**Background**

Our research group tests sailing controllers on a town pond. We need an unmanned one-metre sloop that charges itself from the sun and sails all day with nobody aboard. We build it ourselves, one a year. It will sail beside one-metre class boats, so it keeps to that class's main limits.

**Goals**

- Sail in winds up to 6 m/s. Size the drives for a steady 1 N m at the main boom, 1 N m at the jib and 0.15 N m at the rudder.
- Trim each sail by itself, and let each swing at least 75° to either side.
- Tack without a sail or line catching, and get free when stuck head to wind.
- Run 8 hours without sun at a mean draw of 5.8 W, from the 7.4 V (nominal) supply that our controllers use.
- Measure wind direction, heading and position, and report them ashore.
- Let a person ashore take the helm by radio at any moment, also when the autopilot has stopped.

**Constraints**

- Class limits: hull no longer than 1,000 mm, draught no more than 420 mm, and the foremost 10 mm of the bow resilient.
- Mass ready to sail: 4.4 kg.
- Fresh water, rain, spray and summer sun. Controllers, battery and radios must stay dry even with some water in the hull.
- For the car, keel and rig come off with hand tools, and no piece is longer than 1.9 m.
- Materials and bought parts: about €1,500.
- The university workshop does machining, sheet metal, welding, casting, woodwork, composite lay-up, thermoforming, sewing, laser cutting and several kinds of 3D printing. Outside firms supply circuit boards, mouldings, extrusions, forgings, coatings and model-yacht fittings.

---

**What wind and class ask of the hull**

At 6 m/s the wind's pressure is ½ × 1.2 × 6² = 22 Pa. On 0.45 m² of sail, with a force coefficient of 1.4, that is 14 N. It acts about 0.8 m above the keel's centre of pressure: 11 N m of heeling moment while the boat is upright.

A multihull would resist this without ballast, but once over it stays over, and nobody is there to right it. I choose a narrow hull, 250 mm over its rubbing strakes, with a bulb nearly as deep as the class allows. The brass bulb weighs 2.48 kg in air and 21 N in water. At 30° of heel and 0.39 m below the waterline it gives 21 × 0.39 × sin 30° = 4.1 N m. So in 6 m/s the boat heels past 30° if the sheets stay hard in, and the controller must ease them.

**A hull without a mould set**

A glass-epoxy hull would be stiffer, but it needs a plug, a mould and a lay-up for one boat. The price aim decides for ASA sheet drawn hot over a plug, with a 1.1 mm skin. The sides flare by 4° so that it comes off. The stiffness comes from 3 mm plywood frames and a 1.5 mm plywood deck, all laser-cut, with ash rails along the deck's edge. The bow ends in 10 mm of EPDM, backed by a pine post that leads a knock into hull and deck.

**Fin, bulb and mast share one trunk**

A carbon fin would be lighter, but it needs its own mould. I mill the fin from aluminium, 75 × 5 mm. With the boat on its side, the bulb puts 24.3 N × 0.34 m = 8.3 N m on the fin where it leaves the hull. The foil's section modulus is about 189 mm³, so the stress is 44 MPa, far below the yield of 6061-T6, about 240 MPa.

A lead bulb would be smaller, but it means a casting mould for one piece. Brass is turned from bar, 48 mm in diameter and 240 mm long.

The fin's head sits about 80 mm deep in a trunk that also holds the mast's well. Printing the trunk in PA12 gives both pockets in one piece. The fin is bedded there once in epoxy over wax, which takes up the print's play and still lets it come out. One nut on deck holds the keel.

**A jib that nobody has to free**

A jib that overlaps the mast gives more area, but it has to drag round mast and shrouds in every tack. I cut it to the space ahead of them. With the cloth flat its clew is 284 mm from the forestay, and the mast's face is 312 mm away at that height. The area is 0.18 m², beside 0.27 m² for the mainsail.

A jib on its own boom would need one sheet and one winch. A single central sheet can't hold the sail to windward, though, and that is how a boat stuck head to wind turns itself. So the jib has no boom, and a sheet and winch on each side. The price is a third 55 g winch.

**Keeping slack cord away from the drums**

A sheet is slack whenever its sail doesn't pull, and a loose loop on a drum would end the day. Each drum therefore has two grooves. One hauls the sheet while the other pays out a return line, which runs round a sprung block and is knotted to the sheet. The knot travels in an 8 mm polycarbonate tube, where the eased cord also gathers. A narrower guide leads the sheet back to its fairlead.

Six turns give π × 23.6 × 6 = 445 mm on the main drum, which needs about 350. A jib drum gives π × 31.6 × 6 = 596 mm for the 400 it needs.

**What arrives at the sails and the rudder**

A winch stalls at 1.1 N m, and I allow a third of that for long.

- **Main:** 1.1 / 0.0118 m = 93 N at the drum. I estimate that 0.55 of it passes the blocks and leads: 51 N, or 17 N for long. On the 88 mm close-hauled lever that is 1.5 N m.
- **Jib:** 70 N at the drum. The turns at deck eye and fairlead take a further share, which leaves 28 N, or 9.3 N for long. The lever is 134 mm with the sail pulled flat and at 20°, so 1.2 N m. At 17° it is only 74 mm, so 0.69 N m.
- **Rudder:** the servo's 0.5 N m, through a 17 mm horn and an 18.7 mm tiller, becomes 0.55 N m, or 0.18 for long. A quarter of the blade lies ahead of the stock to keep the load low.

**Dry electrics in a damp hull**

The deck has too many openings to trust the whole hull. Battery, radios, controller and charger share one printed PA12 box with a gasket and a clear cover on eight screws. Its leads leave through two windows high in the end walls, filled with sealant, and the panel's lead enters through a sealed socket. Servo and winches stay outside, on a tray above the bilge.

The pack holds 7.4 × 7 = 52 Wh when quite full. The charger stops at 8.2 V to spare the cells, so I count on about 48, and 8 hours at 5.8 W take 46. A 6 W panel on the hatch lid charges it. A second small controller watches the transmitter's mode channel and the autopilot's heartbeat, and gives the servos to the radio receiver when either asks.

**Clean wind for the vane**

On deck the sails would disturb the vane, so it stands on the masthead, on two small ball bearings over a magnetic encoder. The mast must then always return to the same angle. An M3 screw in a 3.05 mm slot keys it. Its thread may measure only 2.87 mm, and 0.09 mm a side at a radius of 4.5 mm is 1.1°. The satellite receiver and compass sit forward, well away from the motors.

**Building it and getting back in**

1. Bond trunk, rudder foot and stem post into the hull.
2. Join the middle frames, tray and jib-sheet tubes on the bench, and bond them in as one unit between the two bulkheads.
3. Fit drives, electrics and rudder while the hull is open. Thread the mainsheet's tube and guide in from the stern.
4. Build the deck on the bench with its fittings, bond it on, and close the transom.
5. Fit keel, lid and rig.

Ten screws free the lid, and the servos and the box's cover lie under it. Film patches cover openings over the tiller and the forward blocks.

**Check against the brief**

- **Hull length 1,000 mm:** met as drawn, about 998; to be measured once built.
- **Resilient bow:** met, 10 mm.
- **Mass 4.4 kg:** missed. Hull and deck 0.99, fin 0.33, bulb 2.48, electrics 0.82, and rig, sails and rudder 0.42 make about 5.0 kg. Taking the surplus, 5.04 − 4.4 = 0.64 kg, from the bulb would cut its 4.1 N m at 30° to 3.0. Does the group accept the extra mass instead?
- **Draught 420 mm:** not shown until measured afloat. The lines are drawn for 420, but at 5.0 kg I expect about 7 mm more, and a slight trim by the bow. So the fin is 15 mm shorter than the lines ask: 427 − 15 = 412 mm, which leaves 8 mm for the trim and for errors in my estimate, and costs 4% of the bulb's lever.
- **Main boom 1 N m:** met, 1.5 with the boom 5° out, its closest trim.
- **Jib 1 N m:** met at 20° with the sail flat (1.2), missed at 17° and tighter (0.69 for long, 2.1 at stall). In 6 m/s this jib, with its pressure about 0.09 m behind the forestay, makes 22 × 0.18 × 1.4 × 0.09 = 0.5 N m. To keep the full 1 N m, autopilot and transmitter both stop hauling the jib in at 20°, set with the sail full, because its belly lets the same sheet pull it closer in; the boat will then point less high. A full sail also shortens the lever: as drawn, at 27°, it is about 74 mm, or 0.7 N m for long. So 20° may be too tight, and the stop has to be worked out for the loaded sail before the first sail.
- **Rudder 0.15 N m:** met, 0.18.
- **Swing 75°:** met, 85° each way. Squared off, the mainsail lies against the spreaders.
- **Separate trim:** met, one winch for the mainsail and two for the jib.
- **Wind of 6 m/s:** not shown. The controller needs a rule that eases the sheets by heel, or the sails must shrink.
- **Clean tacks, getting free head to wind:** to be tested.
- **7.4 V supply:** met, the pack's nominal voltage.
- **8 hours without sun:** to be tested; 46 of an estimated 48 Wh leave little in hand. Charging under the sails' shadow is to be tested too.
- **Wind, heading, position and reports:** met by vane, compass, satellite receiver and modem; radio range to be tested.
- **Takeover from shore:** provided, to be tested.
- **Dry electrics, spray and summer sun:** to be tested.
- **Transport:** met. The longest piece is the rig with its vane, 1.68 m of the 1.9 allowed.
- **€1,500:** not costed; a priced parts list is due before release. The formed hull, aluminium fin, turned bulb and laser-cut framing serve it.

Three weak spots stay open. There is no foam, pump or leak sensor, so a flooded boat sinks; enough foam to float it has to be sized and fitted. The drives and the satellite receiver sit outside the box, in the hull's damp air, and need sealing. And a jib fairlead dips at about 30° of heel, although its guide ends inboard, higher above the water; what leaks in has to be measured.

The model that follows has the full bulb, and the group's answer on mass holds up its release. The jib's stop is a setting, due before the first sail.

design.py (build123d, millimetres) builds the pieces and their assembly, and ends with product, the parts list, where each made piece names the folder of its shop programs. Its other words: bodies: what moves as one, the first standing still; joins: how the copies of a body hold; joints: a tree, each at 0 in the pose drawn; holds_by: the pair that keeps a setting, or hand, or load; loops: pins that close a linkage; couples: gears, screws, belts and cables; cables: drawn only; order: each copy with the way it comes from, and how far; show: about six seconds of the product at work; stands: false if it is held, hung or bolted down; bends: pressed aside as the other moves; in_place: wound, tied or threaded where it sits; yearly: how many are made in a year; spec: the ratings, loads, sizes and flows of such a product; drives: what moves each axis; balances: it walks, flies, swims or balances. Part 1 of 4:

FILE: design.py
"""Autonomous solar sailboat: a one-metre sloop with a fin keel, a rudder servo, three sheet winches and a panel on its hatch."""
import functools
import math

from build123d import *


# ---------------------------------------------------------------- hull
# Hull and framing are measured in the deck's frame: x from the stern, z up from the deck's underside.
WATERLINE = 405  # over the bulb's underside, as drawn; the boat floats about 7 deeper
FREEBOARD = 40  # the sheer line over the water, at x = 0
SHEER = 2.9  # the deck rises toward the bow
DECK = Location((0, 0, WATERLINE + FREEBOARD), (0, -SHEER, 0))
HULL_WALL = 1.1
HALF_BEAM, BEAM_X = 121, 425  # inside the skin
SHEER_R_AFT, SHEER_R_FORE, ENTRY = 1950, 1100, 15.5  # the deck edge: two arcs, then straight to the stem
DEPTH, DEPTH_X, ROCKER_R_AFT, ROCKER_R_FORE = 112, 620, 2450, 3400  # the keel line
FULL_AFT, FULL_FORE, FLARE = 3.4, 2.1, 4  # fullness of the sections: 2 is an ellipse
TRANSOM_X, TRANSOM_SLOPE = 88, 21.5
TRANSOM_FRAME_T, TRANSOM_FRAME_W, TRANSOM_FRAME_DOWN = 6, 3, 18  # along the skin, across it, and its ends from the transom's top edge
STEM_X, STEM_RAKE, BUMPER = 990, 9, 10  # the foremost 10 are rubber, as in the one-metre class
STEM_POST_L, STEM_POST_H, STEM_POST_FORE, STEM_POST_AFT = 20, 52, 11, 20.6  # behind the bumper: length, height and widths
SKIN, PLY, GLUE, GLUE_LINE = 1.5, 3, 0.15, 0.1  # deck and transom, framing, bond lines on curved and on flat faces
RAIL, RAIL_FROM, RAIL_TO, RAIL_GAP = 6, 100, 960, 0.5
STRAKE_W, STRAKE_H, STRAKE_UP = 3, 6, 1
AFT_BULKHEAD_X, AFT_RING_X, FLOOR_X, GUSSET_X, FORE_RING_X, FORE_BULKHEAD_X = 150, 250, 372, 519, 640, 830
WEB, POST, POST_HEAD, LIMBER = 9, 12.5, 3, 4  # the widths of a ring frame and of its post beside the trunk, and the radius of its drain notch
STERN_BEAM_W, STERN_BEAM_H = 20, 6
MAST_BEAM_X, MAST_BEAM_TONGUE, STRUT_TO, KING_PLANK_TO = 606, 44, 606, 968
STRUT_WINDOWS = (((576, -36), (36, 42)), ((582, -83), (24, 32)), ((540, -56), (16, 70)))  # middles and sizes
BRACE_Z, BRACE_W, TAB = -40, 30, 16
TRAY_Z, TRAY_T, TRAY_W = -42, 6, 160  # its top face
PLATFORM_Z, PLATFORM_W, PLATFORM_RAIL = -82, 88, 18  # its top face, its width, and that of its rails
SHELF_AT, SHELF_Z, SHELF_W = (654, -8), -44, 44  # between the sheets and under them

# ---------------------------------------------------------------- deck
HATCH_X = 386
PANEL_L, PANEL_W, PANEL_T, CELL_T, CELL_COLS, CELL_ROWS = 240, 170, 2, 0.1, 9, 4
PANEL_TAPE_W, PANEL_TAPE_T = 12, 0.6
LID_L, LID_W, LID_T = 262, 192, 2
HATCH_L, HATCH_W, LEDGE, GASKET_T = 216, 146, 10, 2.2
LID_PITCH, LID_EDGE, NUT_PAD_L = 74, 5.5, 16
LID_SCREWS = ([(k * LID_PITCH, side * (LID_W / 2 - LID_EDGE)) for k in (-1.5, -0.5, 0.5, 1.5) for side in (-1, 1)]
              + [(side * (LID_L / 2 - LID_EDGE), 0) for side in (-1, 1)])
BLOCK_PORTS, BLOCK_PORT = ((785, 26), (785, -26)), (60, 28)  # openings in the foredeck, over the sheets' blocks
TILLER_PORT_AT, TILLER_PORT, PORT_R, PATCH_LAP, PATCH_T = (124, -44), (42, 60), 8, 8, 0.35  # an opening over the tiller, and the film that shuts all three
DECK_SOCKET_AT, SOCKET_D, SOCKET_FLANGE, SOCKET_DOWN, PLUG_H, PLUG_L, PLUG_TURN = (578, -15), 5, 2, 9, 9, 14, 30  # angled M5 sensor connector for the vane, aft of the mast and clear of the jib's sheets
BREAKWATER_X, BREAKWATER_L, BREAKWATER_T, BREAKWATER_H, BREAKWATER_ANGLE = 668, 154, 4, 8, 45
MAIN_LEAD_X, LEAD_SHANK, LEAD_BORE, LEAD_DOWN = 243, 6, 1.2, 13
JIB_LEAD_X, JIB_LEAD_Y = 435, 106  # on the side decks, where the jib's sheets go below
SHEET_EYE_X, SHEET_EYE_Y = 633, 78  # they lead the jib's sheets down from the clew, ahead of mast and shrouds
SHEET_SLOT = (10, 3)  # in the breakwater, for a sheet's run from its eye to its fairlead
LEAD_MOUTH, LEAD_THROAT = 4.4, 2.3  # a fairlead's bore opens in two cones, of 120 and 60 degrees
LEAD_PAD_L, LEAD_PAD_W, LEAD_PAD_T = 22, 16, 6  # under each fairlead
CLEAT_X, CLEAT_Y, CLEAT_L, CLEAT_PEGS = 521, 106, 26, 10
SWITCH_AT, SWITCH_D = (238, -86), 12
VENT_X, VENT_D = 186, 5
DECK_EYES = ((93, 0), (788, 0), (865, 0))
DRAIN_DOWN, DRAIN_D, DRAIN_BORE = 59, 9, 6  # down the transom from its top edge
BUNG_SQUEEZE, BUNG_HEAD, BUNG_TAB = 0.15, 9, (8, 2.5, 10)
SHROUD_X, SHROUD_Y, CHAINPLATE_W, CHAINPLATE_EAR = 624, 66, 8, 10
RACK_X, RACK_L, RACK_EAR, RACK_HOLES = 926, 66, 6, (-15, -1, 13, 27)
RACK_TIE, TIE_HOLE = (28, 2.7), 1.6  # for the jib's tack, in line with the forestay
PLATE_T, PLATE_UP, PLATE_DOWN, PLATE_HOLE, PLATE_BED = 1.5, 10.5, 4, 7, 0.35  # chainplates and jib rack, and their epoxy bed in the beams
GATE_AFT, GATE_FORE, GATE_W, GATE_H, GATE_LOW, GATE_STEP, GATE_SCREWS = 52, 10, 16, 6, 3, 12, (-44, -22)
M2_HOLE, M3_HOLE, M2_NUT, M2_LOCK_NUT, M2_WASHER, M3_WASHER = 2.2, 3.4, 1.6, 2.2, 0.3, 0.5

# ---------------------------------------------------------------- keel and rudder
FIN_X, FIN_CHORD, FIN_T, FIN_NOSE, FIN_FLAT, FIN_EDGE = 540, 75, 5, 18, 16, 0.8
FIN_FOOT, FIN_HEAD, STUD_L, STUD_IN = 32, 440, 50, 9  # head and stud lie above the water
BULB_X, BULB_L, BULB_D, BULB_NOSE, BULB_TAIL, BULB_TIP = 604, 240, 48, 70, 115, 4
BULB_SLOT, BULB_SCREW_L, BULB_SCREW_Z, BULB_COUNTERBORE = 5.3, 30, 11, 7.5
TRUNK_L, TRUNK_W, TRUNK_TOP, WELL_D, WELL_RIM, WELL_RIM_T = 87, 10, 451, 14, 20, 3
WEB_WINDOW_AT, WEB_WINDOW = (593, 409), (28, 60)
FLANGE_W, FLANGE_T, FLANGE_AFT, FLANGE_FORE = 30, 2, 478, 634  # the trunk's foot on the hull's bottom
POCKET = ((357, 1.2), (365, 0.45), (FIN_HEAD, 0.35))  # heights, and the play a side there: more than the print's scatter, and filled by the epoxy bed
KEEL_TUBE_D, KEEL_TUBE_WALL, KEEL_TUBE_FOOT, KEEL_TUBE_L = 6, 1, 445, 30
RUDDER_X, RUDDER_RANGE = 126, 40
BLADE_SPAN, BLADE_ROOT, BLADE_TIP, BLADE_T, BLADE_TOP, BALANCE, BLADE_SLOPE = 175, 70, 44, 9, -66.5, 0.25, 10.5
STOCK_D, STOCK_BORE, STOCK_FOOT, STOCK_HEAD, STOCK_FLAT, BLADE_PIN_D, BLADE_PIN_Z = 4, 4.1, -136, 2, 0.5, 1.5, -90
TUBE_D, TUBE_FOOT, TUBE_COLLAR, CAP_D, CAP_BORE = 6, -66.2, 8, 8, 5.5  # the tube alone bears the stock
FOOT_L, FOOT_W, FOOT_BOSS, FOOT_BORE = 34, 30, 10, 6.4  # the tube's socket on the hull's bottom
TILLER_R, TILLER_T, TILLER_HUB, TILLER_TIP, TILLER_H, HORN_R = 18.7, 3, 12, 7, 13, 17  # 1.1 degrees of servo for each of the rudder
PUSHROD_D, PUSHROD_HOLE, PUSHROD_BEND, PUSHROD_LEG, KEEPER_BORE = 2, 2.1, 3, 7, 1.8

# ---------------------------------------------------------------- drives and electrics
SERVO_L, SERVO_W, SERVO_EARS, SERVO_EAR_T, SERVO_UP, SERVO_DOWN, SERVO_AXIS = 40.4, 20, 54.5, 2.5, 10, 26.7, 10.1  # standard servo case
SERVO_HOLES = [(SERVO_AXIS - SERVO_L / 2 + x, y) for x in (-24.75, 24.75) for y in (-5, 5)]  # standard 49.5 x 10
SPLINE_D, COLLAR_H, HORN_TOP, HORN_T, HORN_PCD = 5.9, 1.6, 16.6, 2.5, 14  # 25-tooth spline and disc horn
LEAD_NOTCH = 4.5  # in each servo's window, for its lead
RUDDER_SERVO, WINCH_X = (320, 0), 297
WINCH_YS, BLOCK_YS, RETURN_YS = (24.5, -61, 61), (26, -40, 40), (22.5, -39, 39)  # mainsheet, starboard jib sheet, port jib sheet
DRUM_D, SHEET_D = 23, 0.6  # six turns hold 445, and the mainsheet needs 350
JIB_DRUM_D = 31  # six turns hold 595, and a jib sheet needs 400
DRUM_LIP, DRUM_FLANGE, DRUM_GROOVE, DRUM_CORE, DRUM_FLOOR, DRUM_BORE = 3.5, 1.5, 4, 1.5, 3, 6
DRUM_H, DRUM_HOLE, DRUM_KNOT = 3 * DRUM_FLANGE + 2 * DRUM_GROOVE, 3.2, 1.5
MAIN_RATIO, JIB_RATIO, LAZY_RATIO = 21.2, 15, 15.5  # degrees of drum for each degree of sail, on average
LINK_Z = TRAY_Z + HORN_TOP  # the horns' top faces
RETURN_Z, SPRING_L, SPRING_LOOP, SPRING_WIRE = -32, 26, 2.5, 0.7
SHEAVE_D, SHEAVE_AT = 9, 12
TURN_Z, TURN_SHEAVE_D, TURN_SHEAVE_AT, TURN_STUD = -21.5, 12, 10, 9  # the sheets' turning blocks, bolted through the fore bulkhead
AFT_BLOCK_Y, AFT_BLOCK_Z = 84.5, -33  # a jib sheet's first block, bolted through the aft bulkhead
RUN_D, RUN_WALL, MAIN_RUN_FROM, JIB_RUN_FROM, RUN_TO = 8, 0.5, 316, 174, 773  # the tubes in which the knots travel and an eased sheet gathers
MAIN_GUIDE_D, MAIN_GUIDE_FROM, MAIN_GUIDE_Z, GUIDE_TO = 4, 248, -13, 810  # the guides from the turning blocks to the fairleads
JIB_GUIDE_D, JIB_GUIDE_WALL, JIB_GUIDE_R, LUG_RIM = 3, 0.2, 9, 2.5
BOX_X, BOX_L, BOX_W, BOX_H, BOX_WALL, BOX_R = 428, 84, 108, 48, 1.2, 4  # the watertight carrier of all electrics; length and width inside
RIM_IN, RIM_OUT, RIM_T, COVER_GAP, COVER_T = 2, 3, 2, 1.5, 1.5  # its rim from the wall's inside, and the stops that leave the gasket two thirds
LOBE_D, LOBE_H, LOBE_OUT = 5.6, 7, 5.5
COVER_SCREWS = ([(side * (BOX_L / 2 + LOBE_OUT), y) for side in (-1, 1) for y in (-25, 25)]
                + [(x, side * (BOX_W / 2 + LOBE_OUT)) for side in (-1, 1) for x in (-22, 22)])
WINDOW_W, WINDOW_H, WINDOW_L, WINDOW_Z = 41, 5, 4.5, 43  # one in each end wall: it passes the plugs, and is then filled with sealant
PANEL_SOCKET_Y, BOX_VENT_Y, FITTING_Z = -45, 45, 39  # in the forward wall
BOARD_L, BOARD_W, BOARD_T, BOARD_Z, POST_D = 76, 100, 1.6, 24, 6
CHARGER_AT, CHARGER_L, CHARGER_W, SPACER_H = (25, -34), 26, 32, 3  # on spacers, over a bare corner of the controller board
CHARGER_HOLES, CHARGER_SOCKETS = [(-9.5, -12), (5, -12)], {"link": (-6, -6.5), "panel": (5.5, -4.5)}
CHARGER_SCREWS = [(CHARGER_AT[0] + x, CHARGER_AT[1] + y) for x, y in CHARGER_HOLES]  # they pass both boards
BOARD_SCREWS = [(-30, -46), (-30, 46), (30, 46)]
BOARD_HOLES = BOARD_SCREWS + CHARGER_SCREWS
SOCKETS = {"starboard winch": (-34, -12.5), "rudder": (-34, -2.5), "main winch": (-34, 7.5), "port winch": (-34, 17.5), "switch": (-34.5, -36), "battery": (4, -40),
           "charger": (19, -14), "vane": (34, -12.5), "navigation": (34, 11), "modem": (-19, 44), "receiver": (-3, 44)}
SWITCH_LEAD_Y, AERIAL_LEAD_YS = -18, (16, 18.5)  # in the windows
BATTERY, BATTERY_Y = (74, 68, 19), -8.5  # under the board, with the radios stacked beside it
RECEIVER, MODEM, RADIO_Y = (34, 20, 11), (36, 24, 9), 38
NAVIGATION = (36, 36, 11)
AERIAL_AT, AERIAL = (572, 50), (40, 10, 1.2)  # under the deck, above the water
COIL_R, COIL_PITCH, COIL_TURNS = 6, 3.2, 8  # the panel's lead is a retractile cord, which stretches to 150
PILOT_22, PILOT_29, PILOT_L = 1.7, 2.2, 8  # for tapping screws

# ---------------------------------------------------------------- rig, in the product's heights
MAST_X, MAST_D, MAST_WALL, MAST_HEEL, MAST_L = 622, 10, 1, 385, 1600
MAST_TOP = MAST_HEEL + MAST_L
LOCK_SLOT, GROMMET_HOLE, GROMMET_Z, GROMMET_BORE = (5, 3.05), 3.5, 487.5, 2.2
HEAD_SOCKET_D, HEAD_SOCKET_L, BACKSTAY_TAIL, TAIL_D, INLINE_PLUG_DOWN = 13.4, 18, 120, 0.8, 45
SPREADER_D, SPREADERS = 3, ((920, 136), (1385, 92))  # height, span
STOP_D, STOP_L, STOP_BOSS, STOP_BOSS_D = 8, 5, 0.8, 4.5  # wheel collars, on each spreader at both sides of the mast
BOOM_Z, BOOM_D, BOOM_L, BOOM_PIN, BOOM_ANGLE, BOOM_RANGE = 538, 8, 344, 17, 5, 85
GOOSENECK_FOOT, GOOSENECK_HEAD, GOOSENECK_D, GOOSENECK_RING, CHEEK, FORK_PLAY = 498, 543, 21, 8, 2, 0.15
RACE_BORE, RACE_D, RACE_W, RACE_RELIEF = 12, 18, 4, 15.5  # 6701, in the gooseneck and the halyard's swivel
COLLAR_D, COLLAR_L, COLLAR_STEP, COLLAR_STEP_D = 16, 6, 0.5, 13.6
SWIVEL_H, SWIVEL_ARM = 5.5, 28.5
SWIVEL_Z = MAST_TOP - HEAD_SOCKET_L - 1 - SWIVEL_H  # the masthead keeps it on its collar
VANG_FOOT, BAND_DROP, SHEET_RADIUS = (16, 505), 9, 280
RIGGING_SCREW_L, EYE_T, EYE_D, EYE_HOLE = 50, 2, 5, 2.1
VANG_RADIUS = VANG_FOOT[0] + math.sqrt(RIGGING_SCREW_L ** 2 - (BOOM_Z - BAND_DROP - VANG_FOOT[1]) ** 2)
STAY_D, STAY_RAKE, TERMINAL_L, TERMINAL_SOLID = 1, 13.4, 11.8, 4
TANG_T, TANG_R, TANG_UP, TANG_DOWN, TANG_W, TANG_HOLE, TANG_PIN = 1.5, 1.5, 10, 20, 7, 6, 16
TANG_EAR_Y, TANG_EAR_R, TANG_EAR_HOLE = 5, 2.8, 1.6  # for the cap shrouds
TANG_TIE, HALYARD_BOWSIE = 9.5, 45  # the jib halyard's hole under the bend, and its bowsie over the head
FERRULE_D, FERRULE_BORE, FERRULE_L = 2.4, 0.9, 4  # a soft stop over the jib's head, which slides up the stay as the halyard stretches the luff
CLOTH, TAPE_W = 0.35, 6
MAIN_ENTRY, MAIN_R, MAIN_SWEEP, MAIN_LUFF_FLAT, MAIN_WINDOW = 18.6, 400, 38, 24, 11  # the belly: a flat, an arc and a flat
MAIN_FOOT, MAIN_TACK, MAIN_HEAD, MAIN_CLEW, MAIN_HEAD_W, MAIN_CUTAWAY, MAIN_ROACH, MAIN_SEAMS = 546, 597, 1950, 313, 26, 46, 60, (985, 1435)
SLEEVE_R, SLEEVE_FLAP = 5.3, 30
SLEEVES = ((MAIN_TACK, 910), (930, 1375), (1395, 1820), (1870, MAIN_HEAD))
JIB_ENTRY, JIB_R, JIB_SWEEP, JIB_SKEW, JIB_LUFF_FLAT = 123, 60, 140, 6.5, 12
JIB_LUFF, JIB_HEAD_W, JIB_SEAMS = 1212, 14, (405, 830)
JIB_CLEW, JIB_HOLLOW = (261, 110), 3  # clew and leech pass ahead of mast and shrouds, even with the cloth flat
JIB_ANGLE, JIB_RANGE = 25, 85
HEM_R, HEM_FLAP, EYELET_HOLE = 0.7, 20, 3.4
TACK_EYELET, HEAD_EYELET, PATCH_FROM = (8.5, 11), (9.5, -8), 4.5  # from the jib's tack and head; their patches begin behind the hem
CRANE_L, CUP_D, CUP_BORE, CUP_H, VANE_BOARD_Z, VANE_BOARD_D = 70, 26, 22.2, 12, 5, 21.6  # masthead and vane
VANE_PAD_Y, VANE_PAD_PITCH = -6.6, 3.6  # the row of solder pads for the vane's lead, on its board
HOUSING_FOOT, HOUSING_ROOF, HOUSING_TOP, HOUSING_NECK, BEARING_Z = 6.7, 17, 34, 11, 22
BEARING_BORE, BEARING_D, BEARING_W = 3, 7, 3  # 683
VANE_PIN_D, VANE_PIN_Z, VANE_PIN_L, MAGNET_Z, MAGNET_D, MAGNET_T = 2.98, 14, 30, 9.5, 6, 2.5
VANE_Z, VANE_TAIL, VANE_NOSE, VANE_ANGLE, WEIGHT_D, WEIGHT_L = 40, 95, 40, 60, 7, 14

BASE = (Align.CENTER, Align.CENTER, Align.MIN)
HANG = (Align.CENTER, Align.CENTER, Align.MAX)
sin, cos, tan = (lambda a, f=f: f(math.radians(a)) for f in (math.sin, math.cos, math.tan))


def on_deck(x, y, z=SKIN):
    """A point of the deck's frame, in the product's."""
    return (DECK * Pos(x, y, z)).position


def deck_x(x):
    """Where an upright line at x passes the deck's top."""
    return (x + SKIN * sin(SHEER)) / cos(SHEER)


TACK = on_deck(RACK_X + RACK_HOLES[-1], 0, SKIN + PLATE_HOLE)
STAY = Location(TACK, (0, -STAY_RAKE, 0))
HOUNDS = (TACK.X - (EYE_T / 2 + TANG_T) * cos(STAY_RAKE) - MAST_X - MAST_D / 2) / sin(STAY_RAKE)  # along the stay, to the tang's bend
HOUNDS_Z = (STAY * Pos(-EYE_T / 2 - TANG_T, 0, HOUNDS)).position.Z
STAY_L = HOUNDS - TANG_PIN  # pin to pin
GATE_X = deck_x(MAST_X) + GATE_H / 2 * tan(SHEER)
PUSHROD_L = math.hypot(RUDDER_SERVO[0] - RUDDER_X, TILLER_R - HORN_R)

# The sheets' straight ways below deck, each from its after to its forward point: a knot's run to the turning block, and the guide from there back to the fairlead.
FAIRLEADS = [(MAIN_LEAD_X, 0), (JIB_LEAD_X, -JIB_LEAD_Y), (JIB_LEAD_X, JIB_LEAD_Y)]
SHEET_EYES = [(SHEET_EYE_X, -SHEET_EYE_Y), (SHEET_EYE_X, SHEET_EYE_Y)]
GROOVES = [LINK_Z + DRUM_FLANGE + DRUM_GROOVE / 2 + k * (DRUM_GROOVE + DRUM_FLANGE) for k in (0, 1)]
ON_DRUM, ON_JIB_DRUM, ON_SHEAVE, ON_TURN = (DRUM_D + SHEET_D) / 2, (JIB_DRUM_D + SHEET_D) / 2, SHEAVE_D / 2 - 0.4, TURN_SHEAVE_D / 2 - 0.4
TURN_X, AFT_BLOCK_X, GUIDE_Z = FORE_BULKHEAD_X - TURN_SHEAVE_AT, AFT_BULKHEAD_X + PLY + TURN_SHEAVE_AT, TURN_Z + ON_TURN
RUN_STARTS = [(WINCH_X, WINCH_YS[0] + ON_DRUM, GROOVES[1]), *[(AFT_BLOCK_X, side * (AFT_BLOCK_Y + ON_TURN), AFT_BLOCK_Z) for side in (-1, 1)]]
RUNS = [(Vector(start), Vector(TURN_X, y, (TURN_Z - ON_TURN + 2 * RETURN_Z) / 3)) for start, y in zip(RUN_STARTS, BLOCK_YS)]
GUIDES = [(Vector(*at, z), Vector(TURN_X, y, GUIDE_Z)) for at, z, y in zip(FAIRLEADS, (MAIN_GUIDE_Z, GUIDE_Z, GUIDE_Z), BLOCK_YS)]
MAIN_TUBES = [(RUNS[0], RUN_D), (GUIDES[0], MAIN_GUIDE_D)]
JIB_TUBES = {side: [(RUNS[k], RUN_D), (GUIDES[k], JIB_GUIDE_D)] for k, side in ((1, "starboard"), (2, "port"))}


def along(line, x):
    """The point of a straight way at station x."""
    start, end = line
    return start + (end - start) * ((x - start.X) / (end.X - start.X))


def stretch(line, start, end):
    return (along(line, end) - along(line, start)).length


# ================================================================ the hull's lines
def half_beam(x):
    run = SHEER_R_FORE * sin(ENTRY)
    radius, along = (SHEER_R_AFT, BEAM_X - x) if x < BEAM_X else (SHEER_R_FORE, min(x - BEAM_X, run))
    return HALF_BEAM - radius + math.sqrt(radius ** 2 - along ** 2) - max(x - BEAM_X - run, 0) * tan(ENTRY)


def hull_inside(x, angle):
    """The inside of the skin at station x, from the port sheer (0 degrees) to the keel (90)."""
    depth = DEPTH - (x - DEPTH_X) ** 2 / (2 * (ROCKER_R_AFT if x < DEPTH_X else ROCKER_R_FORE))
    full, beam = FULL_AFT + (FULL_FORE - FULL_AFT) * x / STEM_X, half_beam(x)
    reach = (abs(cos(angle)) ** full + abs(sin(angle)) ** full) ** (-1 / full)
    across, down = (reach * cos(angle), reach * sin(angle)) if angle > 0 else (1, math.radians(angle))
    return Vector(x, beam * across * (1 - tan(FLARE) * depth / (beam + 20) * down), -depth * down)


def hull_point(x, angle, out):
    """The same, moved outward square to the skin, but kept in its station."""
    normal = (hull_inside(x + 1, angle) - hull_inside(x - 1, angle)).cross(hull_inside(x, angle + 0.5) - hull_inside(x, angle - 0.5)).normalized()
    return hull_inside(x, angle) + Vector(0, normal.Y, normal.Z) * (out / (normal.Y ** 2 + normal.Z ** 2))


def both_sides(half):
    return half + [(-y, z) for y, z in half[-2::-1]]


GIRTH = [7.5 * k for k in range(13)]


@functools.cache
def hull_body(out):
    """The hull as a solid, run on past sheer and transom, and cut at the stem."""
    sections = []
    for x in range(-20, 1006, 41):
        points = both_sides([(p.Y, p.Z) for p in (hull_point(x, a, out) for a in [-15, -7.5, *GIRTH])])
        skin = Edge.make_spline([(x, y, z) for y, z in points], parameters=list(range(len(points))))
        sections.append(Wire([skin, Edge.make_line(skin @ 1, skin @ 0)]))
    ahead = Location((STEM_X - HULL_WALL + out, 0, 0), (0, STEM_RAKE, 0)) * Pos(0, -100, -200) * Solid.make_box(200, 200, 400)
    return (Solid.make_loft(sections) - ahead).solid()


def hull_end(x_at, out, angles=GIRTH):
    """The skin's points in a sloping plane, whose x is given as a function of z."""
    points = []
    for angle in angles:
        low, high = -40, 1004
        while high - low > 0.001:
            x = (low + high) / 2
            low, high = (x, high) if x < x_at(hull_point(x, angle, out).Z) else (low, x)
        points.append(hull_point(low, angle, out))
    return points


def frame_edge(x, inset=0):
    """The port half of a frame's outline, as (y, z), clear of the skin at both its faces."""
    faces = [[hull_point(at, a, -GLUE - inset) for a in [-7.5, *GIRTH]] for at in (x, x + PLY)]
    return [(min(a.Y, b.Y), max(a.Z, b.Z)) for a, b in zip(*faces)]


def rail_inside(x, length=PLY):
    """How far out a piece between the sheer rails may reach."""
    return min(half_beam(at) - (RAIL_GAP + RAIL) * math.hypot(1, half_beam(at + 0.5) - half_beam(at - 0.5)) for at in (x, x + length)) - GLUE


def sheer_line(start, end, out):
    """The port deck edge from start to end, moved outward: two arcs and a line."""
    first = math.degrees(math.asin((BEAM_X - start) / (SHEER_R_AFT + out)))
    aft = [(BEAM_X - (SHEER_R_AFT + out) * sin(a), HALF_BEAM - SHEER_R_AFT + (SHEER_R_AFT + out) * cos(a)) for a in (first, first / 2, 0)]
    fore = [(BEAM_X + (SHEER_R_FORE + out) * sin(a), HALF_BEAM - SHEER_R_FORE + (SHEER_R_FORE + out) * cos(a)) for a in (0, ENTRY / 2, ENTRY)]
    x, y = fore[-1]
    return Wire([Edge.make_three_point_arc(*aft), Edge.make_three_point_arc(*fore), Edge.make_line((x, y), (end, y - (end - x) * tan(ENTRY)))])


def fin_section(grow=0):
    """The foil: a rounded nose, a parallel band round the stud, and a tapering tail."""
    half, band, tail, edge = FIN_T / 2 + grow, FIN_FLAT / 2, FIN_FLAT / 2 + FIN_NOSE - FIN_CHORD - grow, FIN_EDGE / 2 + grow
    nose, drop = band + FIN_NOSE + grow, half - edge
    with BuildSketch() as section:
        with BuildLine():
            TangentArc((band, half), (nose, edge), tangent=(1, 0))
            Line((nose, edge), (nose, 0))
            Line((band, half), (-band, half))
            TangentArc((-band, half), (tail, half - drop), tangent=(-1, 0))
            Line((tail, edge), (tail, 0))
            mirror(about=Plane.XZ)
        make_face()
    return section.sketch


def turned(profile):
    """A solid of revolution about z, from corners (radius, z)."""
    with BuildPart() as part:
        with BuildSketch(Plane.XZ):
            Polygon(*profile, align=None)
        revolve(axis=Axis.Z)
    return part.part


def holes(d, *places):
    with BuildSketch() as sketch:
        with Locations(*places):
            Circle(d / 2)
    return sketch.sketch


# ================================================================ hull and framing
FIN_MIDDLE = FIN_X + FIN_FLAT / 2 + FIN_NOSE - FIN_CHORD / 2
FIN_SLOT_X, FIN_SLOT_L, FIN_SLOT_W, TUBE_HOLE = (FIN_MIDDLE - DEPTH * sin(SHEER)) / cos(SHEER), TRUNK_L + 0.8, TRUNK_W + 0.4, TUBE_D + 0.1


def make_hull():
    with BuildPart() as hull:
        add(hull_body(HULL_WALL))
        with BuildSketch(Plane.XZ):  # trimmed at the transom, and a glue line under the deck
            Polygon((TRANSOM_X - GLUE_LINE / tan(TRANSOM_SLOPE), -GLUE_LINE), (1100, -GLUE_LINE), (1100, 60), (TRANSOM_X - 200, 60), (TRANSOM_X - 200, -200 * tan(TRANSOM_SLOPE)), align=None)
        extrude(amount=200, both=True, mode=Mode.SUBTRACT)
        add(hull_body(0), mode=Mode.SUBTRACT)
        with BuildSketch(Plane.XY.offset(-DEPTH - 10)):  # openings for trunk and rudder tube
            with Locations((FIN_SLOT_X, 0)):
                SlotOverall(FIN_SLOT_L, FIN_SLOT_W)
            add(holes(TUBE_HOLE, (RUDDER_X, 0)))
        extrude(amount=DEPTH - 30, mode=Mode.SUBTRACT)
        stem = hull.faces().filter_by(GeomType.PLANE).sort_by(Axis.X)[-1]
        fillet(stem.edges().sort_by(SortBy.LENGTH)[-1], 1.7)
    return hull.part.solid()


def transom_outline(depth, out):
    """The skin's section at a depth under the transom, in the transom's frame."""
    points = hull_end(lambda z: TRANSOM_X + depth / sin(TRANSOM_SLOPE) + z / tan(TRANSOM_SLOPE), out)
    with BuildSketch() as outline:
        with BuildLine():
            edge = Spline([(x, y) for y, x in both_sides([(p.Y, (min(p.Z, 0) + depth * cos(TRANSOM_SLOPE)) / sin(TRANSOM_SLOPE)) for p in points])])
            Line(edge @ 1, edge @ 0)
        make_face()
    return outline.sketch


def make_transom():
    with BuildPart() as transom:
        with BuildSketch():
            add(transom_outline(0, HULL_WALL))
            add(holes(DRAIN_D + 0.2, (-DRAIN_DOWN, 0)), mode=Mode.SUBTRACT)
        extrude(amount=SKIN, dir=(0, 0, 1))
    return transom.part


def make_transom_frame():  # a land for the transom, cemented round the skin's edge
    with BuildPart() as frame:
        with BuildSketch():
            add(transom_outline(1, 0.3))  # blunts the feather edge over the hull's bottom
            add(transom_outline(TRANSOM_FRAME_T, -TRANSOM_FRAME_W), mode=Mode.SUBTRACT)
            with Locations((-TRANSOM_FRAME_DOWN, 0)):
                Rectangle(HALF_BEAM, 2 * HALF_BEAM, align=(Align.MIN, Align.CENTER), mode=Mode.SUBTRACT)
        extrude(amount=TRANSOM_FRAME_T, dir=(0, 0, -1))
        add(Rot(0, TRANSOM_SLOPE, 0) * Pos(-TRANSOM_X, 0, 0) * hull_body(-GLUE), mode=Mode.INTERSECT)
    return frame.part.solid()


def make_bow_bumper():  # it covers the whole stem, up to the deck's top
    points, top = hull_end(lambda z: STEM_X + z * tan(STEM_RAKE), HULL_WALL - 0.5, [1, *GIRTH[1:]]), SKIN / cos(STEM_RAKE)
    with BuildPart() as bumper:
        with BuildSketch():
            with BuildLine():
                side = Spline([(p.Y, p.Z / cos(STEM_RAKE)) for p in points[:-1]])
                Polyline(side @ 1, (0, points[-1].Z / cos(STEM_RAKE)))
                Polyline(side @ 0, ((side @ 0).X, top), (0, top))
                mirror(about=Plane.YZ)
            make_face()
        extrude(amount=BUMPER, dir=(0, 0, 1))
    return bumper.part


STEM_POST_SECTION = [(0, -STEM_POST_FORE / 2), (0, STEM_POST_FORE / 2), (-STEM_POST_L, STEM_POST_AFT / 2), (-STEM_POST_L, -STEM_POST_AFT / 2)]


def make_stem_post():  # leads a blow on the bumper into both sides of the hull and the deck
    with BuildPart() as post:
        with BuildSketch():
            Polygon(*STEM_POST_SECTION, align=None)
        extrude(amount=STEM_POST_H, dir=(0, 0, -1))
        split(bisect_by=Plane.XY.rotated((0, -STEM_RAKE, 0)), keep=Keep.BOTTOM)
    return post.part


def gate_screws():
    return [(GATE_X + x, 0) for x in GATE_SCREWS]


PLATES = [(SHROUD_X, side * (SHROUD_Y - (EYE_T + PLATE_T) / 2), CHAINPLATE_W) for side in (1, -1)] + [(RACK_X, (EYE_T + PLATE_T) / 2, RACK_L)]  # x, y, length


def plate_slots(plates, play):
    with BuildSketch() as slots:
        for x, y, length in plates:
            with Locations((x, y)):
                Rectangle(length + 2 * play, PLATE_T + 2 * play)
    return slots.sketch


def make_deck():
    edge = sheer_line(TRANSOM_X, STEM_X, HULL_WALL)
    with BuildPart() as deck:
        with BuildSketch():
            with BuildLine():
                add(edge)
                Line(edge @ 0, (TRANSOM_X, 0))
                Line(edge @ 1, (STEM_X, 0))
                mirror(about=Plane.XZ)
            make_face()
            with Locations((HATCH_X, 0)):
                RectangleRounded(HATCH_L + 2 * LEDGE, HATCH_W + 2 * LEDGE, 18, mode=Mode.SUBTRACT)
            for size, places in ((BLOCK_PORT, BLOCK_PORTS), (TILLER_PORT, [TILLER_PORT_AT])):
                with Locations(*places):
                    RectangleRounded(*size, PORT_R, mode=Mode.SUBTRACT)
            add(plate_slots(PLATES, GLUE_LINE), mode=Mode.SUBTRACT)
            add(holes(M3_HOLE, *[(HATCH_X + x, y) for x, y in LID_SCREWS]), mode=Mode.SUBTRACT)
            add(holes(M2_HOLE, *gate_screws(), *DECK_EYES, *SHEET_EYES), mode=Mode.SUBTRACT)
            add(holes(LEAD_SHANK + 0.2, *FAIRLEADS), mode=Mode.SUBTRACT)
            add(holes(3.2, *[(CLEAT_X + x / 2, y) for x in (-CLEAT_PEGS, CLEAT_PEGS) for y in (-CLEAT_Y, CLEAT_Y)]), mode=Mode.SUBTRACT)
            for d, at in ((CAP_D + 0.2, (RUDDER_X, 0)), (VENT_D + 0.2, (VENT_X, 0)), (SWITCH_D + 0.2, SWITCH_AT), (SOCKET_D + 0.2, DECK_SOCKET_AT),
                          (KEEL_TUBE_D + 0.4, (deck_x(FIN_X), 0)), (WELL_D + 0.4, (deck_x(MAST_X), 0))):
                add(holes(d, at), mode=Mode.SUBTRACT)
        extrude(amount=SKIN, dir=(0, 0, 1))
    return deck.part


def frame_outline(x, inset=0):
    """A frame's plate up to the deck, with notches for the sheer rails and for bilge water; with inset, the opening of a ring."""
    with BuildSketch() as outline:
        with BuildLine():
            edge = Spline(both_sides(frame_edge(x, inset)))
            Line(edge @ 1, edge @ 0)
        make_face()
        with Locations((0, -inset)):
            Rectangle(400, 60, align=(Align.CENTER, Align.MIN), mode=Mode.SUBTRACT)
        reach = rail_inside(x) - inset / 2
        with Locations((reach + 20, 0), (-reach - 20, 0)):
            Rectangle(40, 2 * (RAIL + inset), mode=Mode.SUBTRACT)
        with Locations((0, frame_edge(x)[-1][1])):
            Circle(LIMBER, mode=Mode.SUBTRACT)
    return outline.sketch


def below(z):
    return Pos(0, z - 100) * Rectangle(400, 200, mode=Mode.PRIVATE)


def tube_lugs(x, tubes):
    """Lugs that hang from the beam of the frame at x, each with a short slot for a sheet's tube, which passes it aslant."""
    with BuildSketch() as lugs:
        for line, d in tubes:
            at, slant = along(line, x + PLY / 2), along(line, x + PLY) - along(line, x)
            length = round(d + math.hypot(slant.Y, slant.Z) + 2 * GLUE, 1)
            with Locations((at.Y, at.Z)):
                Circle(length / 2 + LUG_RIM)
                Rectangle(length + 2 * LUG_RIM, -at.Z - WEB / 2, align=(Align.CENTER, Align.MIN))
                SlotOverall(length, d + 2 * GLUE_LINE, rotation=math.degrees(math.atan2(slant.Z, slant.Y)), mode=Mode.SUBTRACT)
    return lugs.sketch


AFT_STUDS, AFT_BEAM = [(side * AFT_BLOCK_Y, AFT_BLOCK_Z) for side in (-1, 1)], 6


def make_aft_bulkhead():
    with BuildPart() as bulkhead:
        with BuildSketch():
            add(frame_outline(AFT_BULKHEAD_X))
            with Locations((0, -AFT_BEAM)):  # the pushrod passes here
                RectangleRounded(120, -BRACE_Z - PLY - 4 - AFT_BEAM, 6, align=(Align.CENTER, Align.MAX), mode=Mode.SUBTRACT)
            with Locations((0, BRACE_Z + PLY / 2 + 0.1)):
                Rectangle(TAB + 0.2, PLY + 0.2, mode=Mode.SUBTRACT)
            add(holes(M3_HOLE, *AFT_STUDS), mode=Mode.SUBTRACT)
            with GridLocations(60, 0, 2, 1), Locations((0, -51)):  # lightening
                SlotOverall(40, 12, mode=Mode.SUBTRACT)
        extrude(amount=PLY, dir=(0, 0, 1))
    return bulkhead.part


def make_aft_ring_frame():  # its lower bar carries the servo tray
    with BuildPart() as frame:
        with BuildSketch():
            add(frame_outline(AFT_RING_X))
            add(frame_outline(AFT_RING_X, WEB) - below(TRAY_Z - TRAY_T), mode=Mode.SUBTRACT)
            add(frame_outline(AFT_RING_X, WEB) & below(TRAY_Z - TRAY_T - WEB), mode=Mode.SUBTRACT)
            add(tube_lugs(AFT_RING_X, [MAIN_TUBES[1], JIB_TUBES["starboard"][0], JIB_TUBES["port"][0]]))
        extrude(amount=PLY, dir=(0, 0, 1))
    return frame.part


def make_floor():  # carries the tray on its horns and the platform between them
    with BuildPart() as floor:
        with BuildSketch():
            add(frame_outline(FLOOR_X) & below(TRAY_Z - TRAY_T))
            with Locations((0, PLATFORM_Z - PLY)):
                Rectangle(PLATFORM_W + 0.4, 60, align=(Align.CENTER, Align.MIN), mode=Mode.SUBTRACT)
            with GridLocations(140, 0, 2, 1), Locations((0, -69)):  # lightening
                RectangleRounded(36, 24, 10, mode=Mode.SUBTRACT)
        extrude(amount=PLY, dir=(0, 0, 1))
    return floor.part


def flange_top(x):
    """Where a frame stands on the trunk's foot."""
    return hull_inside(x, 83).Z + FLANGE_T + 2 * GLUE


def make_keel_gusset():  # half a ring, from the trunk to the sheer; to starboard the inner lug holds the vane's lead
    side, sill = TRUNK_W / 2, PLATFORM_Z - PLY
    with BuildSketch() as opening:  # the post tapers, to let the mainsheet by
        Polygon((side + POST, sill), (HALF_BEAM, sill), (HALF_BEAM, 0), (side + POST_HEAD, 0), align=None)
    with BuildPart() as gusset:
        with BuildSketch():
            add(frame_outline(GUSSET_X) & Pos(side + 100, 0) * Rectangle(200, 400, mode=Mode.PRIVATE))
            add(frame_outline(GUSSET_X, WEB) & opening.sketch, mode=Mode.SUBTRACT)
            with Locations((0, flange_top(GUSSET_X))):  # over the trunk's foot, with a way for bilge water beside it
                Rectangle(FLANGE_W + 4 * LIMBER, WEB, align=(Align.CENTER, Align.MAX), mode=Mode.SUBTRACT)
            add(tube_lugs(GUSSET_X, MAIN_TUBES + JIB_TUBES["port"]))
        extrude(amount=PLY, dir=(0, 0, 1))
    return gusset.part


def make_fore_ring_frame():  # takes the shrouds' pull, and carries the navigation shelf
    with BuildPart() as frame:
        with BuildSketch():
            add(frame_outline(FORE_RING_X))
            add(frame_outline(FORE_RING_X, WEB) - Pos(0, SHELF_Z - PLY - WEB / 2) * Rectangle(400, WEB, mode=Mode.PRIVATE), mode=Mode.SUBTRACT)
            add(tube_lugs(FORE_RING_X, MAIN_TUBES + JIB_TUBES["starboard"] + JIB_TUBES["port"]))
        extrude(amount=PLY, dir=(0, 0, 1))
    return frame.part


BULKHEAD_EYES, BULKHEAD_STUDS = [(y, RETURN_Z) for y in RETURN_YS], [(y, TURN_Z) for y in BLOCK_YS]


def make_fore_bulkhead():
    with BuildPart() as bulkhead:
        with BuildSketch():
            add(frame_outline(FORE_BULKHEAD_X))
            add(frame_outline(FORE_BULKHEAD_X, WEB) & below(RETURN_Z - 2 * WEB), mode=Mode.SUBTRACT)  # lightening
            add(holes(M2_HOLE, *BULKHEAD_EYES), mode=Mode.SUBTRACT)
            add(holes(M3_HOLE, *BULKHEAD_STUDS), mode=Mode.SUBTRACT)
        extrude(amount=PLY, dir=(0, 0, 1))
    return bulkhead.part


def make_mast_strut():  # beside the trunk and keel tube, from the trunk's foot to the mast beam
    start = GUSSET_X + PLY
    foot = [(x, flange_top(x)) for x in (start, STRUT_TO)]
    with BuildPart() as strut:
        with BuildSketch():
            Polygon(*foot, (STRUT_TO, -PLY), (start, -PLY), align=None)
            for at, size in STRUT_WINDOWS:
                with Locations(at):
                    RectangleRounded(*size, 7, mode=Mode.SUBTRACT)
        extrude(amount=PLY)
    return strut.part


def make_mast_beam():  # under the deck, between the rails, with a tongue on the struts
    aft, fore, tongue = rail_inside(MAST_BEAM_X, 0), rail_inside(FORE_RING_X, 0), MAST_BEAM_TONGUE / 2
    start, end = GUSSET_X + PLY + GLUE, FORE_RING_X - GLUE
    half = [(start, tongue), (MAST_BEAM_X, tongue), (MAST_BEAM_X, aft), (end, fore)]
    with BuildPart() as beam:
        with BuildSketch():
            Polygon(*[(x, -y) for x, y in half], *half[::-1], align=None)
            add(holes(M2_HOLE, *gate_screws(), *SHEET_EYES), mode=Mode.SUBTRACT)
            add(holes(SOCKET_D + 0.2, DECK_SOCKET_AT), mode=Mode.SUBTRACT)
            add(plate_slots(PLATES[:2], PLATE_BED), mode=Mode.SUBTRACT)
            add(holes(KEEL_TUBE_D + 1, (deck_x(FIN_X), 0)), mode=Mode.SUBTRACT)
            add(holes(WELL_D + 0.4, (deck_x(MAST_X), 0)), mode=Mode.SUBTRACT)
        extrude(amount=PLY)
    return beam.part


def make_king_plank():  # backs the jib rack
    start = FORE_BULKHEAD_X + PLY + GLUE
    half = [(start, rail_inside(start, 0)), (KING_PLANK_TO, rail_inside(KING_PLANK_TO, 0))]
    with BuildPart() as plank:
        with BuildSketch():
            Polygon(*[(x, -y) for x, y in half], *half[::-1], align=None)
            add(holes(M2_HOLE, DECK_EYES[2]), mode=Mode.SUBTRACT)
            add(plate_slots(PLATES[2:], PLATE_BED), mode=Mode.SUBTRACT)
        extrude(amount=PLY)
    return plank.part


def make_hatch_frame():
    with BuildPart() as frame:
        with BuildSketch():
            RectangleRounded(LID_L, LID_W + 2, 6)
            RectangleRounded(HATCH_L, HATCH_W, 8, mode=Mode.SUBTRACT)
            add(holes(M3_HOLE, *LID_SCREWS), mode=Mode.SUBTRACT)
        extrude(amount=PLY)
    return frame.part


def make_nut_pad():  # keeps a cap nut from turning
    with BuildPart() as pad:
        with BuildSketch():
            RectangleRounded(NUT_PAD_L, 2 * LID_EDGE, 2)
            RegularPolygon(5.5 / 2 + GLUE_LINE / 2, 6, major_radius=False, mode=Mode.SUBTRACT)
        extrude(amount=PLY)
    return pad.part


def make_fairlead_pad():  # takes the sheet's pull on the fairlead's foot; the main fairlead's butts on the aft ring frame
    with BuildPart() as pad:
        with BuildSketch():
            with Locations((AFT_RING_X - MAIN_LEAD_X - GLUE_LINE, 0)):
                RectangleRounded(LEAD_PAD_L, LEAD_PAD_W, 2, align=(Align.MAX, Align.CENTER))
            Circle(LEAD_SHANK / 2 + 0.1, mode=Mode.SUBTRACT)
        extrude(amount=LEAD_PAD_T)
    return pad.part


def make_rudder_brace():
    reach = AFT_BULKHEAD_X - RUDDER_X
    with BuildPart() as brace:
        with BuildSketch():
            Polygon((-10, -10), (reach, -BRACE_W), (reach, BRACE_W), (-10, 10), align=None)
            with Locations((reach + PLY / 2, 0)):
                Rectangle(PLY, TAB)
            Circle(TUBE_D / 2 + 0.1, mode=Mode.SUBTRACT)
        extrude(amount=PLY)
    return brace.part


SERVO_SEATS = [Pos(*RUDDER_SERVO), *[Location((WINCH_X, y, 0), (0, 0, 180)) for y in WINCH_YS]]
DROP_X = 357  # the servos' leads go down through the tray here
TRAY_OPENINGS = [([(DROP_X, 0)], (26, 52)), ([(DROP_X, -52), (DROP_X, 52)], (26, 36)), ([(265, -37), (265, 37)], (16, 66)), ([(308, -30.5)], (50, 24))]


def servo_screws():
    return [tuple((seat * Pos(x, y)).position)[:2] for seat in SERVO_SEATS for x, y in SERVO_HOLES]


def make_servo_tray():
    with BuildPart() as tray:
        with BuildSketch():
            with Locations((AFT_RING_X, 0)):
                RectangleRounded(FLOOR_X + PLY + 4 - AFT_RING_X, TRAY_W, 4, align=(Align.MIN, Align.CENTER))
            with Locations(*[seat * Pos(SERVO_AXIS - SERVO_L / 2, 0) for seat in SERVO_SEATS]):
                Rectangle(SERVO_L + 0.5, SERVO_W + 0.5, mode=Mode.SUBTRACT)  # standard servo window
            with Locations(*[seat * Pos(SERVO_AXIS, 0) for seat in SERVO_SEATS]):
                SlotOverall(LEAD_NOTCH + 1, LEAD_NOTCH, mode=Mode.SUBTRACT)
            for places, size in TRAY_OPENINGS:
                with Locations(*places):
                    RectangleRounded(*size, 6, mode=Mode.SUBTRACT)
        extrude(amount=TRAY_T)
        with Locations(*[(x, y, TRAY_T) for x, y in servo_screws()]):
            Hole(PILOT_29 / 2)
    return tray.part

def make_platform():  # two rails from the floor to the gussets, on which the carrier is bonded
    between = PLATFORM_W - 2 * PLATFORM_RAIL
    with BuildPart() as platform:
        with BuildSketch():
            with Locations((FLOOR_X, 0)):
                Rectangle(GUSSET_X + PLY - FLOOR_X, PLATFORM_W, align=(Align.MIN, Align.CENTER))
            with Locations((BOX_X, 0)):
                RectangleRounded(BOX_L - PLATFORM_RAIL, between, 6, mode=Mode.SUBTRACT)
            with Locations((BOX_X + BOX_L / 2 + PLY, 0)):  # round the trunk
                RectangleRounded(BOX_L, between, 6, align=(Align.MIN, Align.CENTER), mode=Mode.SUBTRACT)
        extrude(amount=PLY)
    return platform.part


def make_navigation_shelf():
    with BuildPart() as shelf:
        with BuildSketch():
            RectangleRounded(SHELF_W, SHELF_W, 4)
        extrude(amount=PLY)
    return shelf.part


STERN_BEAM_SECTION = [(0, 0), (0, STERN_BEAM_W / 2), (-STERN_BEAM_H, STERN_BEAM_W / 2), (-STERN_BEAM_H, -STERN_BEAM_W / 2),
                      (-STERN_BEAM_W / 2 * tan(TRANSOM_SLOPE), -STERN_BEAM_W / 2)]  # (z, x), bevelled for the transom
STERN_BEAM_HALF, STERN_BEAM_MITRE = round(half_beam(TRANSOM_X) - RAIL_GAP, 1), 10


def make_stern_beam():
    with BuildPart() as beam:
        with BuildSketch(Plane.ZX):
            Polygon(*STERN_BEAM_SECTION, align=None)
        extrude(amount=HALF_BEAM, both=True)
        with BuildSketch():
            ends = [(x, STERN_BEAM_HALF + x * tan(STERN_BEAM_MITRE)) for x in (-20, 20)]
            Polygon(*[(x, -y) for x, y in ends], *ends[::-1], align=None)
        extrude(amount=20, both=True, mode=Mode.INTERSECT)
        with Locations((DECK_EYES[0][0] - TRANSOM_X, 0, 0)):
            Hole(M2_HOLE / 2)
    return beam.part


RAIL_LINE = (RAIL_FROM, RAIL_TO, -RAIL_GAP - RAIL / 2)
STRAKE_LINE = (TRANSOM_X, STEM_X - 2, HULL_WALL + GLUE + STRAKE_W / 2)


def bent_strip(line, width, height):
    path = sheer_line(*line)
    with BuildPart() as strip:
        with BuildSketch(Plane(path @ 0, x_dir=(0, 0, 1), z_dir=path % 0)):
            Rectangle(height, width)
        sweep(path=path)
    return strip.part


def make_sheer_rail():
    return bent_strip(RAIL_LINE, RAIL, RAIL)


def make_rubbing_strake():
    return bent_strip(STRAKE_LINE, STRAKE_W, STRAKE_H)


SHEET_SLANT = (JIB_LEAD_Y - SHEET_EYE_Y) / (SHEET_EYE_X - JIB_LEAD_X)
SHEET_SLOT_AT = (SHEET_EYE_Y - SHEET_SLANT * (BREAKWATER_X - SHEET_EYE_X)) / (sin(BREAKWATER_ANGLE) - SHEET_SLANT * cos(BREAKWATER_ANGLE))  # along the breakwater


def make_breakwater():
    mitre = BREAKWATER_T / 2 / tan(BREAKWATER_ANGLE)
    with BuildPart() as board:
        with BuildSketch():
            Polygon((mitre, -BREAKWATER_T / 2), (BREAKWATER_L, -BREAKWATER_T / 2), (BREAKWATER_L, BREAKWATER_T / 2), (-mitre, BREAKWATER_T / 2), align=None)
        extrude(amount=BREAKWATER_H / 2, both=True)
        with BuildSketch(Plane.XZ):
            with Locations((SHEET_SLOT_AT, 0)):
                SlotOverall(*SHEET_SLOT)
        extrude(amount=BREAKWATER_T, both=True, mode=Mode.SUBTRACT)
    return board.part


# ================================================================ keel
def make_trunk():  # the fin's pocket and the mast's well
    foot, bottom = WATERLINE - 60, DECK * Pos(0, 0, GLUE) * hull_body(0)
    under_beam = DECK * Pos(deck_x(MAST_X), 0, -PLY - GLUE_LINE)
    with BuildPart() as trunk:
        with BuildSketch(Plane.XY.offset(foot)):  # the foot, bonded to the skin
            with Locations((FLANGE_AFT, 0)):
                RectangleRounded(FLANGE_FORE - FLANGE_AFT, FLANGE_W, 10, align=(Align.MIN, Align.CENTER))
        extrude(amount=WATERLINE - foot)
        add(DECK * Pos(0, 0, FLANGE_T) * hull_body(-GLUE), mode=Mode.SUBTRACT)
        with Locations(((FIN_X + MAST_X) / 2, 0, foot)):
            Box(MAST_X - FIN_X, 2, TRUNK_TOP - foot, align=BASE)
        with BuildSketch(Plane.XZ):  # a window in the web between case and well
            with Locations(WEB_WINDOW_AT):
                RectangleRounded(*WEB_WINDOW, 10)
        extrude(amount=TRUNK_W, both=True, mode=Mode.SUBTRACT)
        with Locations((MAST_X, 0, foot)):
            Cylinder(WELL_D / 2, under_beam.position.Z - WELL_RIM_T / 2 - foot, align=BASE)
        add(bottom, mode=Mode.INTERSECT)
        with Locations(under_beam):  # the spigot locates beam and deck; it is bonded all round, so that rain in the well stays out of the hull
            Cylinder(WELL_RIM / 2, WELL_RIM_T, align=HANG)
            Cylinder(WELL_D / 2, PLY + SKIN, align=BASE)
        with BuildSketch(Plane.XY.offset(foot)):  # the case, which passes through the skin
            with Locations((FIN_MIDDLE, 0)):
                SlotOverall(TRUNK_L, TRUNK_W)
        add(extrude(amount=TRUNK_TOP - foot, mode=Mode.PRIVATE) & DECK * hull_body(HULL_WALL))
        loft([Pos(FIN_X, 0, z) * fin_section(play) for z, play in POCKET], ruled=True, mode=Mode.SUBTRACT)
        with Locations((FIN_X, 0, TRUNK_TOP)):
            CounterBoreHole(2, KEEL_TUBE_D / 2 + 0.1, TRUNK_TOP - KEEL_TUBE_FOOT, 12)
        with Locations((FIN_X, 0, FIN_HEAD)):  # a funnel for the stud
            Cone(FIN_T / 2, 2, 1.5, align=BASE, mode=Mode.SUBTRACT)
        with Locations((MAST_X, 0, MAST_HEEL)):
            Cylinder(MAST_D / 2 + 0.15, 120, align=BASE, mode=Mode.SUBTRACT)
    return trunk.part.solid()


def tube(d, wall, length):
    with BuildPart() as part:
        with BuildSketch():
            Circle(d / 2)
            Circle(d / 2 - wall, mode=Mode.SUBTRACT)
        extrude(amount=length)
    return part.part


def make_keel_tube():
    return tube(KEEL_TUBE_D, KEEL_TUBE_WALL, KEEL_TUBE_L)


def make_fin():
    with BuildPart() as fin:
        extrude(fin_section(), amount=FIN_HEAD - FIN_FOOT, dir=(0, 0, 1))
        with Locations((0, 0, FIN_HEAD - FIN_FOOT), Rot(180, 0, 0)):  # M3, for the stud and the bulb's screw
            Hole(1.5, STUD_IN + 2)
            Hole(1.25, STUD_IN + 4)
    return fin.part


BULB_NOSE_R = 12  # the nose's round runs into a long arc
BULB_SLOT_X, BULB_SLOT_L = FIN_MIDDLE - BULB_X, FIN_CHORD + 2


def bulb_profile():
    """From the nose at x = 0 aft to the tail: a round, an arc, the parallel body, an arc."""
    r, along = BULB_D / 2, BULB_NOSE - BULB_NOSE_R
    long_r = (along ** 2 + r ** 2 - BULB_NOSE_R ** 2) / (2 * (r - BULB_NOSE_R))
    knee = Vector(-BULB_NOSE_R, 0) + Vector(along, long_r - r).normalized() * BULB_NOSE_R
    return [Edge.make_tangent_arc((0, 0), (0, 1), knee), Edge.make_tangent_arc((-BULB_NOSE, r), (1, 0), knee).reversed(),
            Edge.make_line((-BULB_NOSE, r), (BULB_TAIL - BULB_L, r)), Edge.make_tangent_arc((BULB_TAIL - BULB_L, r), (-1, 0), (-BULB_L, BULB_TIP / 2))]


def make_bulb():
    with BuildPart() as bulb:
        with BuildSketch():
            with BuildLine():
                add(bulb_profile())
                Polyline((-BULB_L, BULB_TIP / 2), (-BULB_L, 0), (0, 0))
            make_face()
        revolve(axis=Axis.X)
        with BuildSketch(Plane.XY.offset(FIN_FOOT - BULB_D / 2)):
            with Locations((BULB_SLOT_X, 0)):
                SlotOverall(BULB_SLOT_L, BULB_SLOT)
        extrude(amount=BULB_D, mode=Mode.SUBTRACT)
        with Locations((FIN_X - BULB_X, 0, BULB_SCREW_Z + M3_WASHER - BULB_D / 2)):
            Cylinder(M3_HOLE / 2, BULB_D, align=BASE, mode=Mode.SUBTRACT)
            Cylinder(BULB_COUNTERBORE / 2, BULB_D, align=HANG, mode=Mode.SUBTRACT)
    return bulb.part


# ================================================================ rudder
def blade_section(z, chord, thick):
    """A four-digit NACA foil about the stock, with a blunt trailing edge."""
    ordinate = lambda f: 5 * thick * (0.2969 * f ** 0.5 - 0.126 * f - 0.3516 * f ** 2 + 0.2843 * f ** 3 - 0.1015 * f ** 4) + 0.4 * f
    side = [((BALANCE - f) * chord, ordinate(f)) for f in (1, 0.8, 0.6, 0.4, 0.25, 0.12, 0.04, 0.01, 0)]
    skin = Edge.make_spline([(x, y, z) for x, y in side + [(x, -y) for x, y in side[-2::-1]]])
    return Face(Wire([skin, Edge.make_line(skin @ 1, skin @ 0)]))


def make_rudder_blade():
    with BuildPart() as blade:
        loft([blade_section(BLADE_TOP + 12, BLADE_ROOT, BLADE_T), blade_section(BLADE_TOP - BLADE_SPAN, BLADE_TIP, BLADE_T / 2)])
        with BuildSketch(Plane.XZ):  # the root follows the hull, with a step under the tube
            Polygon((-60, BLADE_TOP + 55 * tan(BLADE_SLOPE)), (-5, BLADE_TOP), (4, BLADE_TOP), (30, BLADE_TOP - 26 * tan(BLADE_SLOPE)), (30, 0), (-60, 0), align=None)
        extrude(amount=BLADE_T, both=True, mode=Mode.SUBTRACT)
        with Locations((0, 0, STOCK_FOOT)):
            Cylinder(STOCK_D / 2 + 0.1, -STOCK_FOOT, align=BASE, mode=Mode.SUBTRACT)
        with Locations(Location((0, 0, BLADE_PIN_Z), (90, 0, 0))):
            Cylinder(BLADE_PIN_D / 2 + 0.05, 2 * BLADE_T, mode=Mode.SUBTRACT)
    return blade.part


PUSHROD_Z = LINK_Z + PUSHROD_BEND + 0.1  # over the horn and under the tiller
TILLER_Z = PUSHROD_Z + PUSHROD_BEND + 0.1
TILLER_SCREW_Z, FLAT_L = TILLER_Z + TILLER_H - 3, 8


def make_rudder_stock():
    with BuildPart() as stock:
        with Locations((0, 0, STOCK_FOOT)):
            Cylinder(STOCK_D / 2, STOCK_HEAD - STOCK_FOOT, align=BASE)
        with Locations((0, STOCK_FLAT - STOCK_D, TILLER_SCREW_Z)):  # flat for the tiller's screw
            Box(STOCK_D, STOCK_D, FLAT_L, mode=Mode.SUBTRACT)
        with Locations(Location((0, 0, BLADE_PIN_Z), (90, 0, 0))):
            Cylinder(BLADE_PIN_D / 2, 2 * STOCK_D, mode=Mode.SUBTRACT)
    return stock.part


def bush_profile(bore, d, foot, collar, seat, top, lead=0.3):
    """A sleeve with a collar at its top, and lead-ins."""
    return [(bore / 2, foot), (d / 2 - lead, foot), (d / 2, foot + lead), (d / 2, seat), (collar / 2, seat), (collar / 2, top), (bore / 2 + lead, top), (bore / 2, top - lead)]


RUDDER_TUBE = bush_profile(STOCK_BORE, TUBE_D, TUBE_FOOT, TUBE_COLLAR, BRACE_Z + PLY, TILLER_Z - 0.1)
RUDDER_CAP = [(CAP_BORE / 2, -4), (CAP_D / 2 - 0.3, -4), (CAP_D / 2, -3.7), (CAP_D / 2, 0), (5.5, 0), (5.5, 1.5), (4, 3), (0, 3), (0, 1.5), (CAP_BORE / 2, 1.5)]


def make_rudder_tube():
    return turned(RUDDER_TUBE)


def make_rudder_foot():  # a socket for the tube from the skin to the brace, with a flange that is bonded to the skin
    with BuildPart() as foot:
        with BuildSketch(Plane.XY.offset(BRACE_Z - GLUE_LINE)):
            with Locations((RUDDER_X, 0)):
                RectangleRounded(FOOT_L, FOOT_W, 10)
        extrude(amount=BRACE_Z)
        add(Pos(0, 0, FLANGE_T) * hull_body(-GLUE), mode=Mode.SUBTRACT)
        with Locations((RUDDER_X, 0, BRACE_Z - GLUE_LINE)):
            Cylinder(FOOT_BOSS / 2, -BRACE_Z, align=HANG)
            CounterSinkHole(FOOT_BORE / 2, FOOT_BORE / 2 + 0.5, -BRACE_Z, 90)
        add(hull_body(-GLUE), mode=Mode.INTERSECT)
    return foot.part.solid()


def make_rudder_cap():
    return turned(RUDDER_CAP)


def tiller_outline(grow=0):
    hub, tip, taper = TILLER_HUB / 2 + grow, TILLER_TIP / 2 + grow, math.degrees(math.asin((TILLER_HUB - TILLER_TIP) / 2 / TILLER_R))
    flank = [(hub * cos(taper), -hub * sin(taper)), (tip * cos(taper), -TILLER_R - tip * sin(taper))]
    with BuildSketch() as outline:
        Polygon(*[(-x, y) for x, y in flank], *flank[::-1], align=None)
        Circle(hub)
        add(holes(2 * tip, (0, -TILLER_R)))
    return outline.sketch
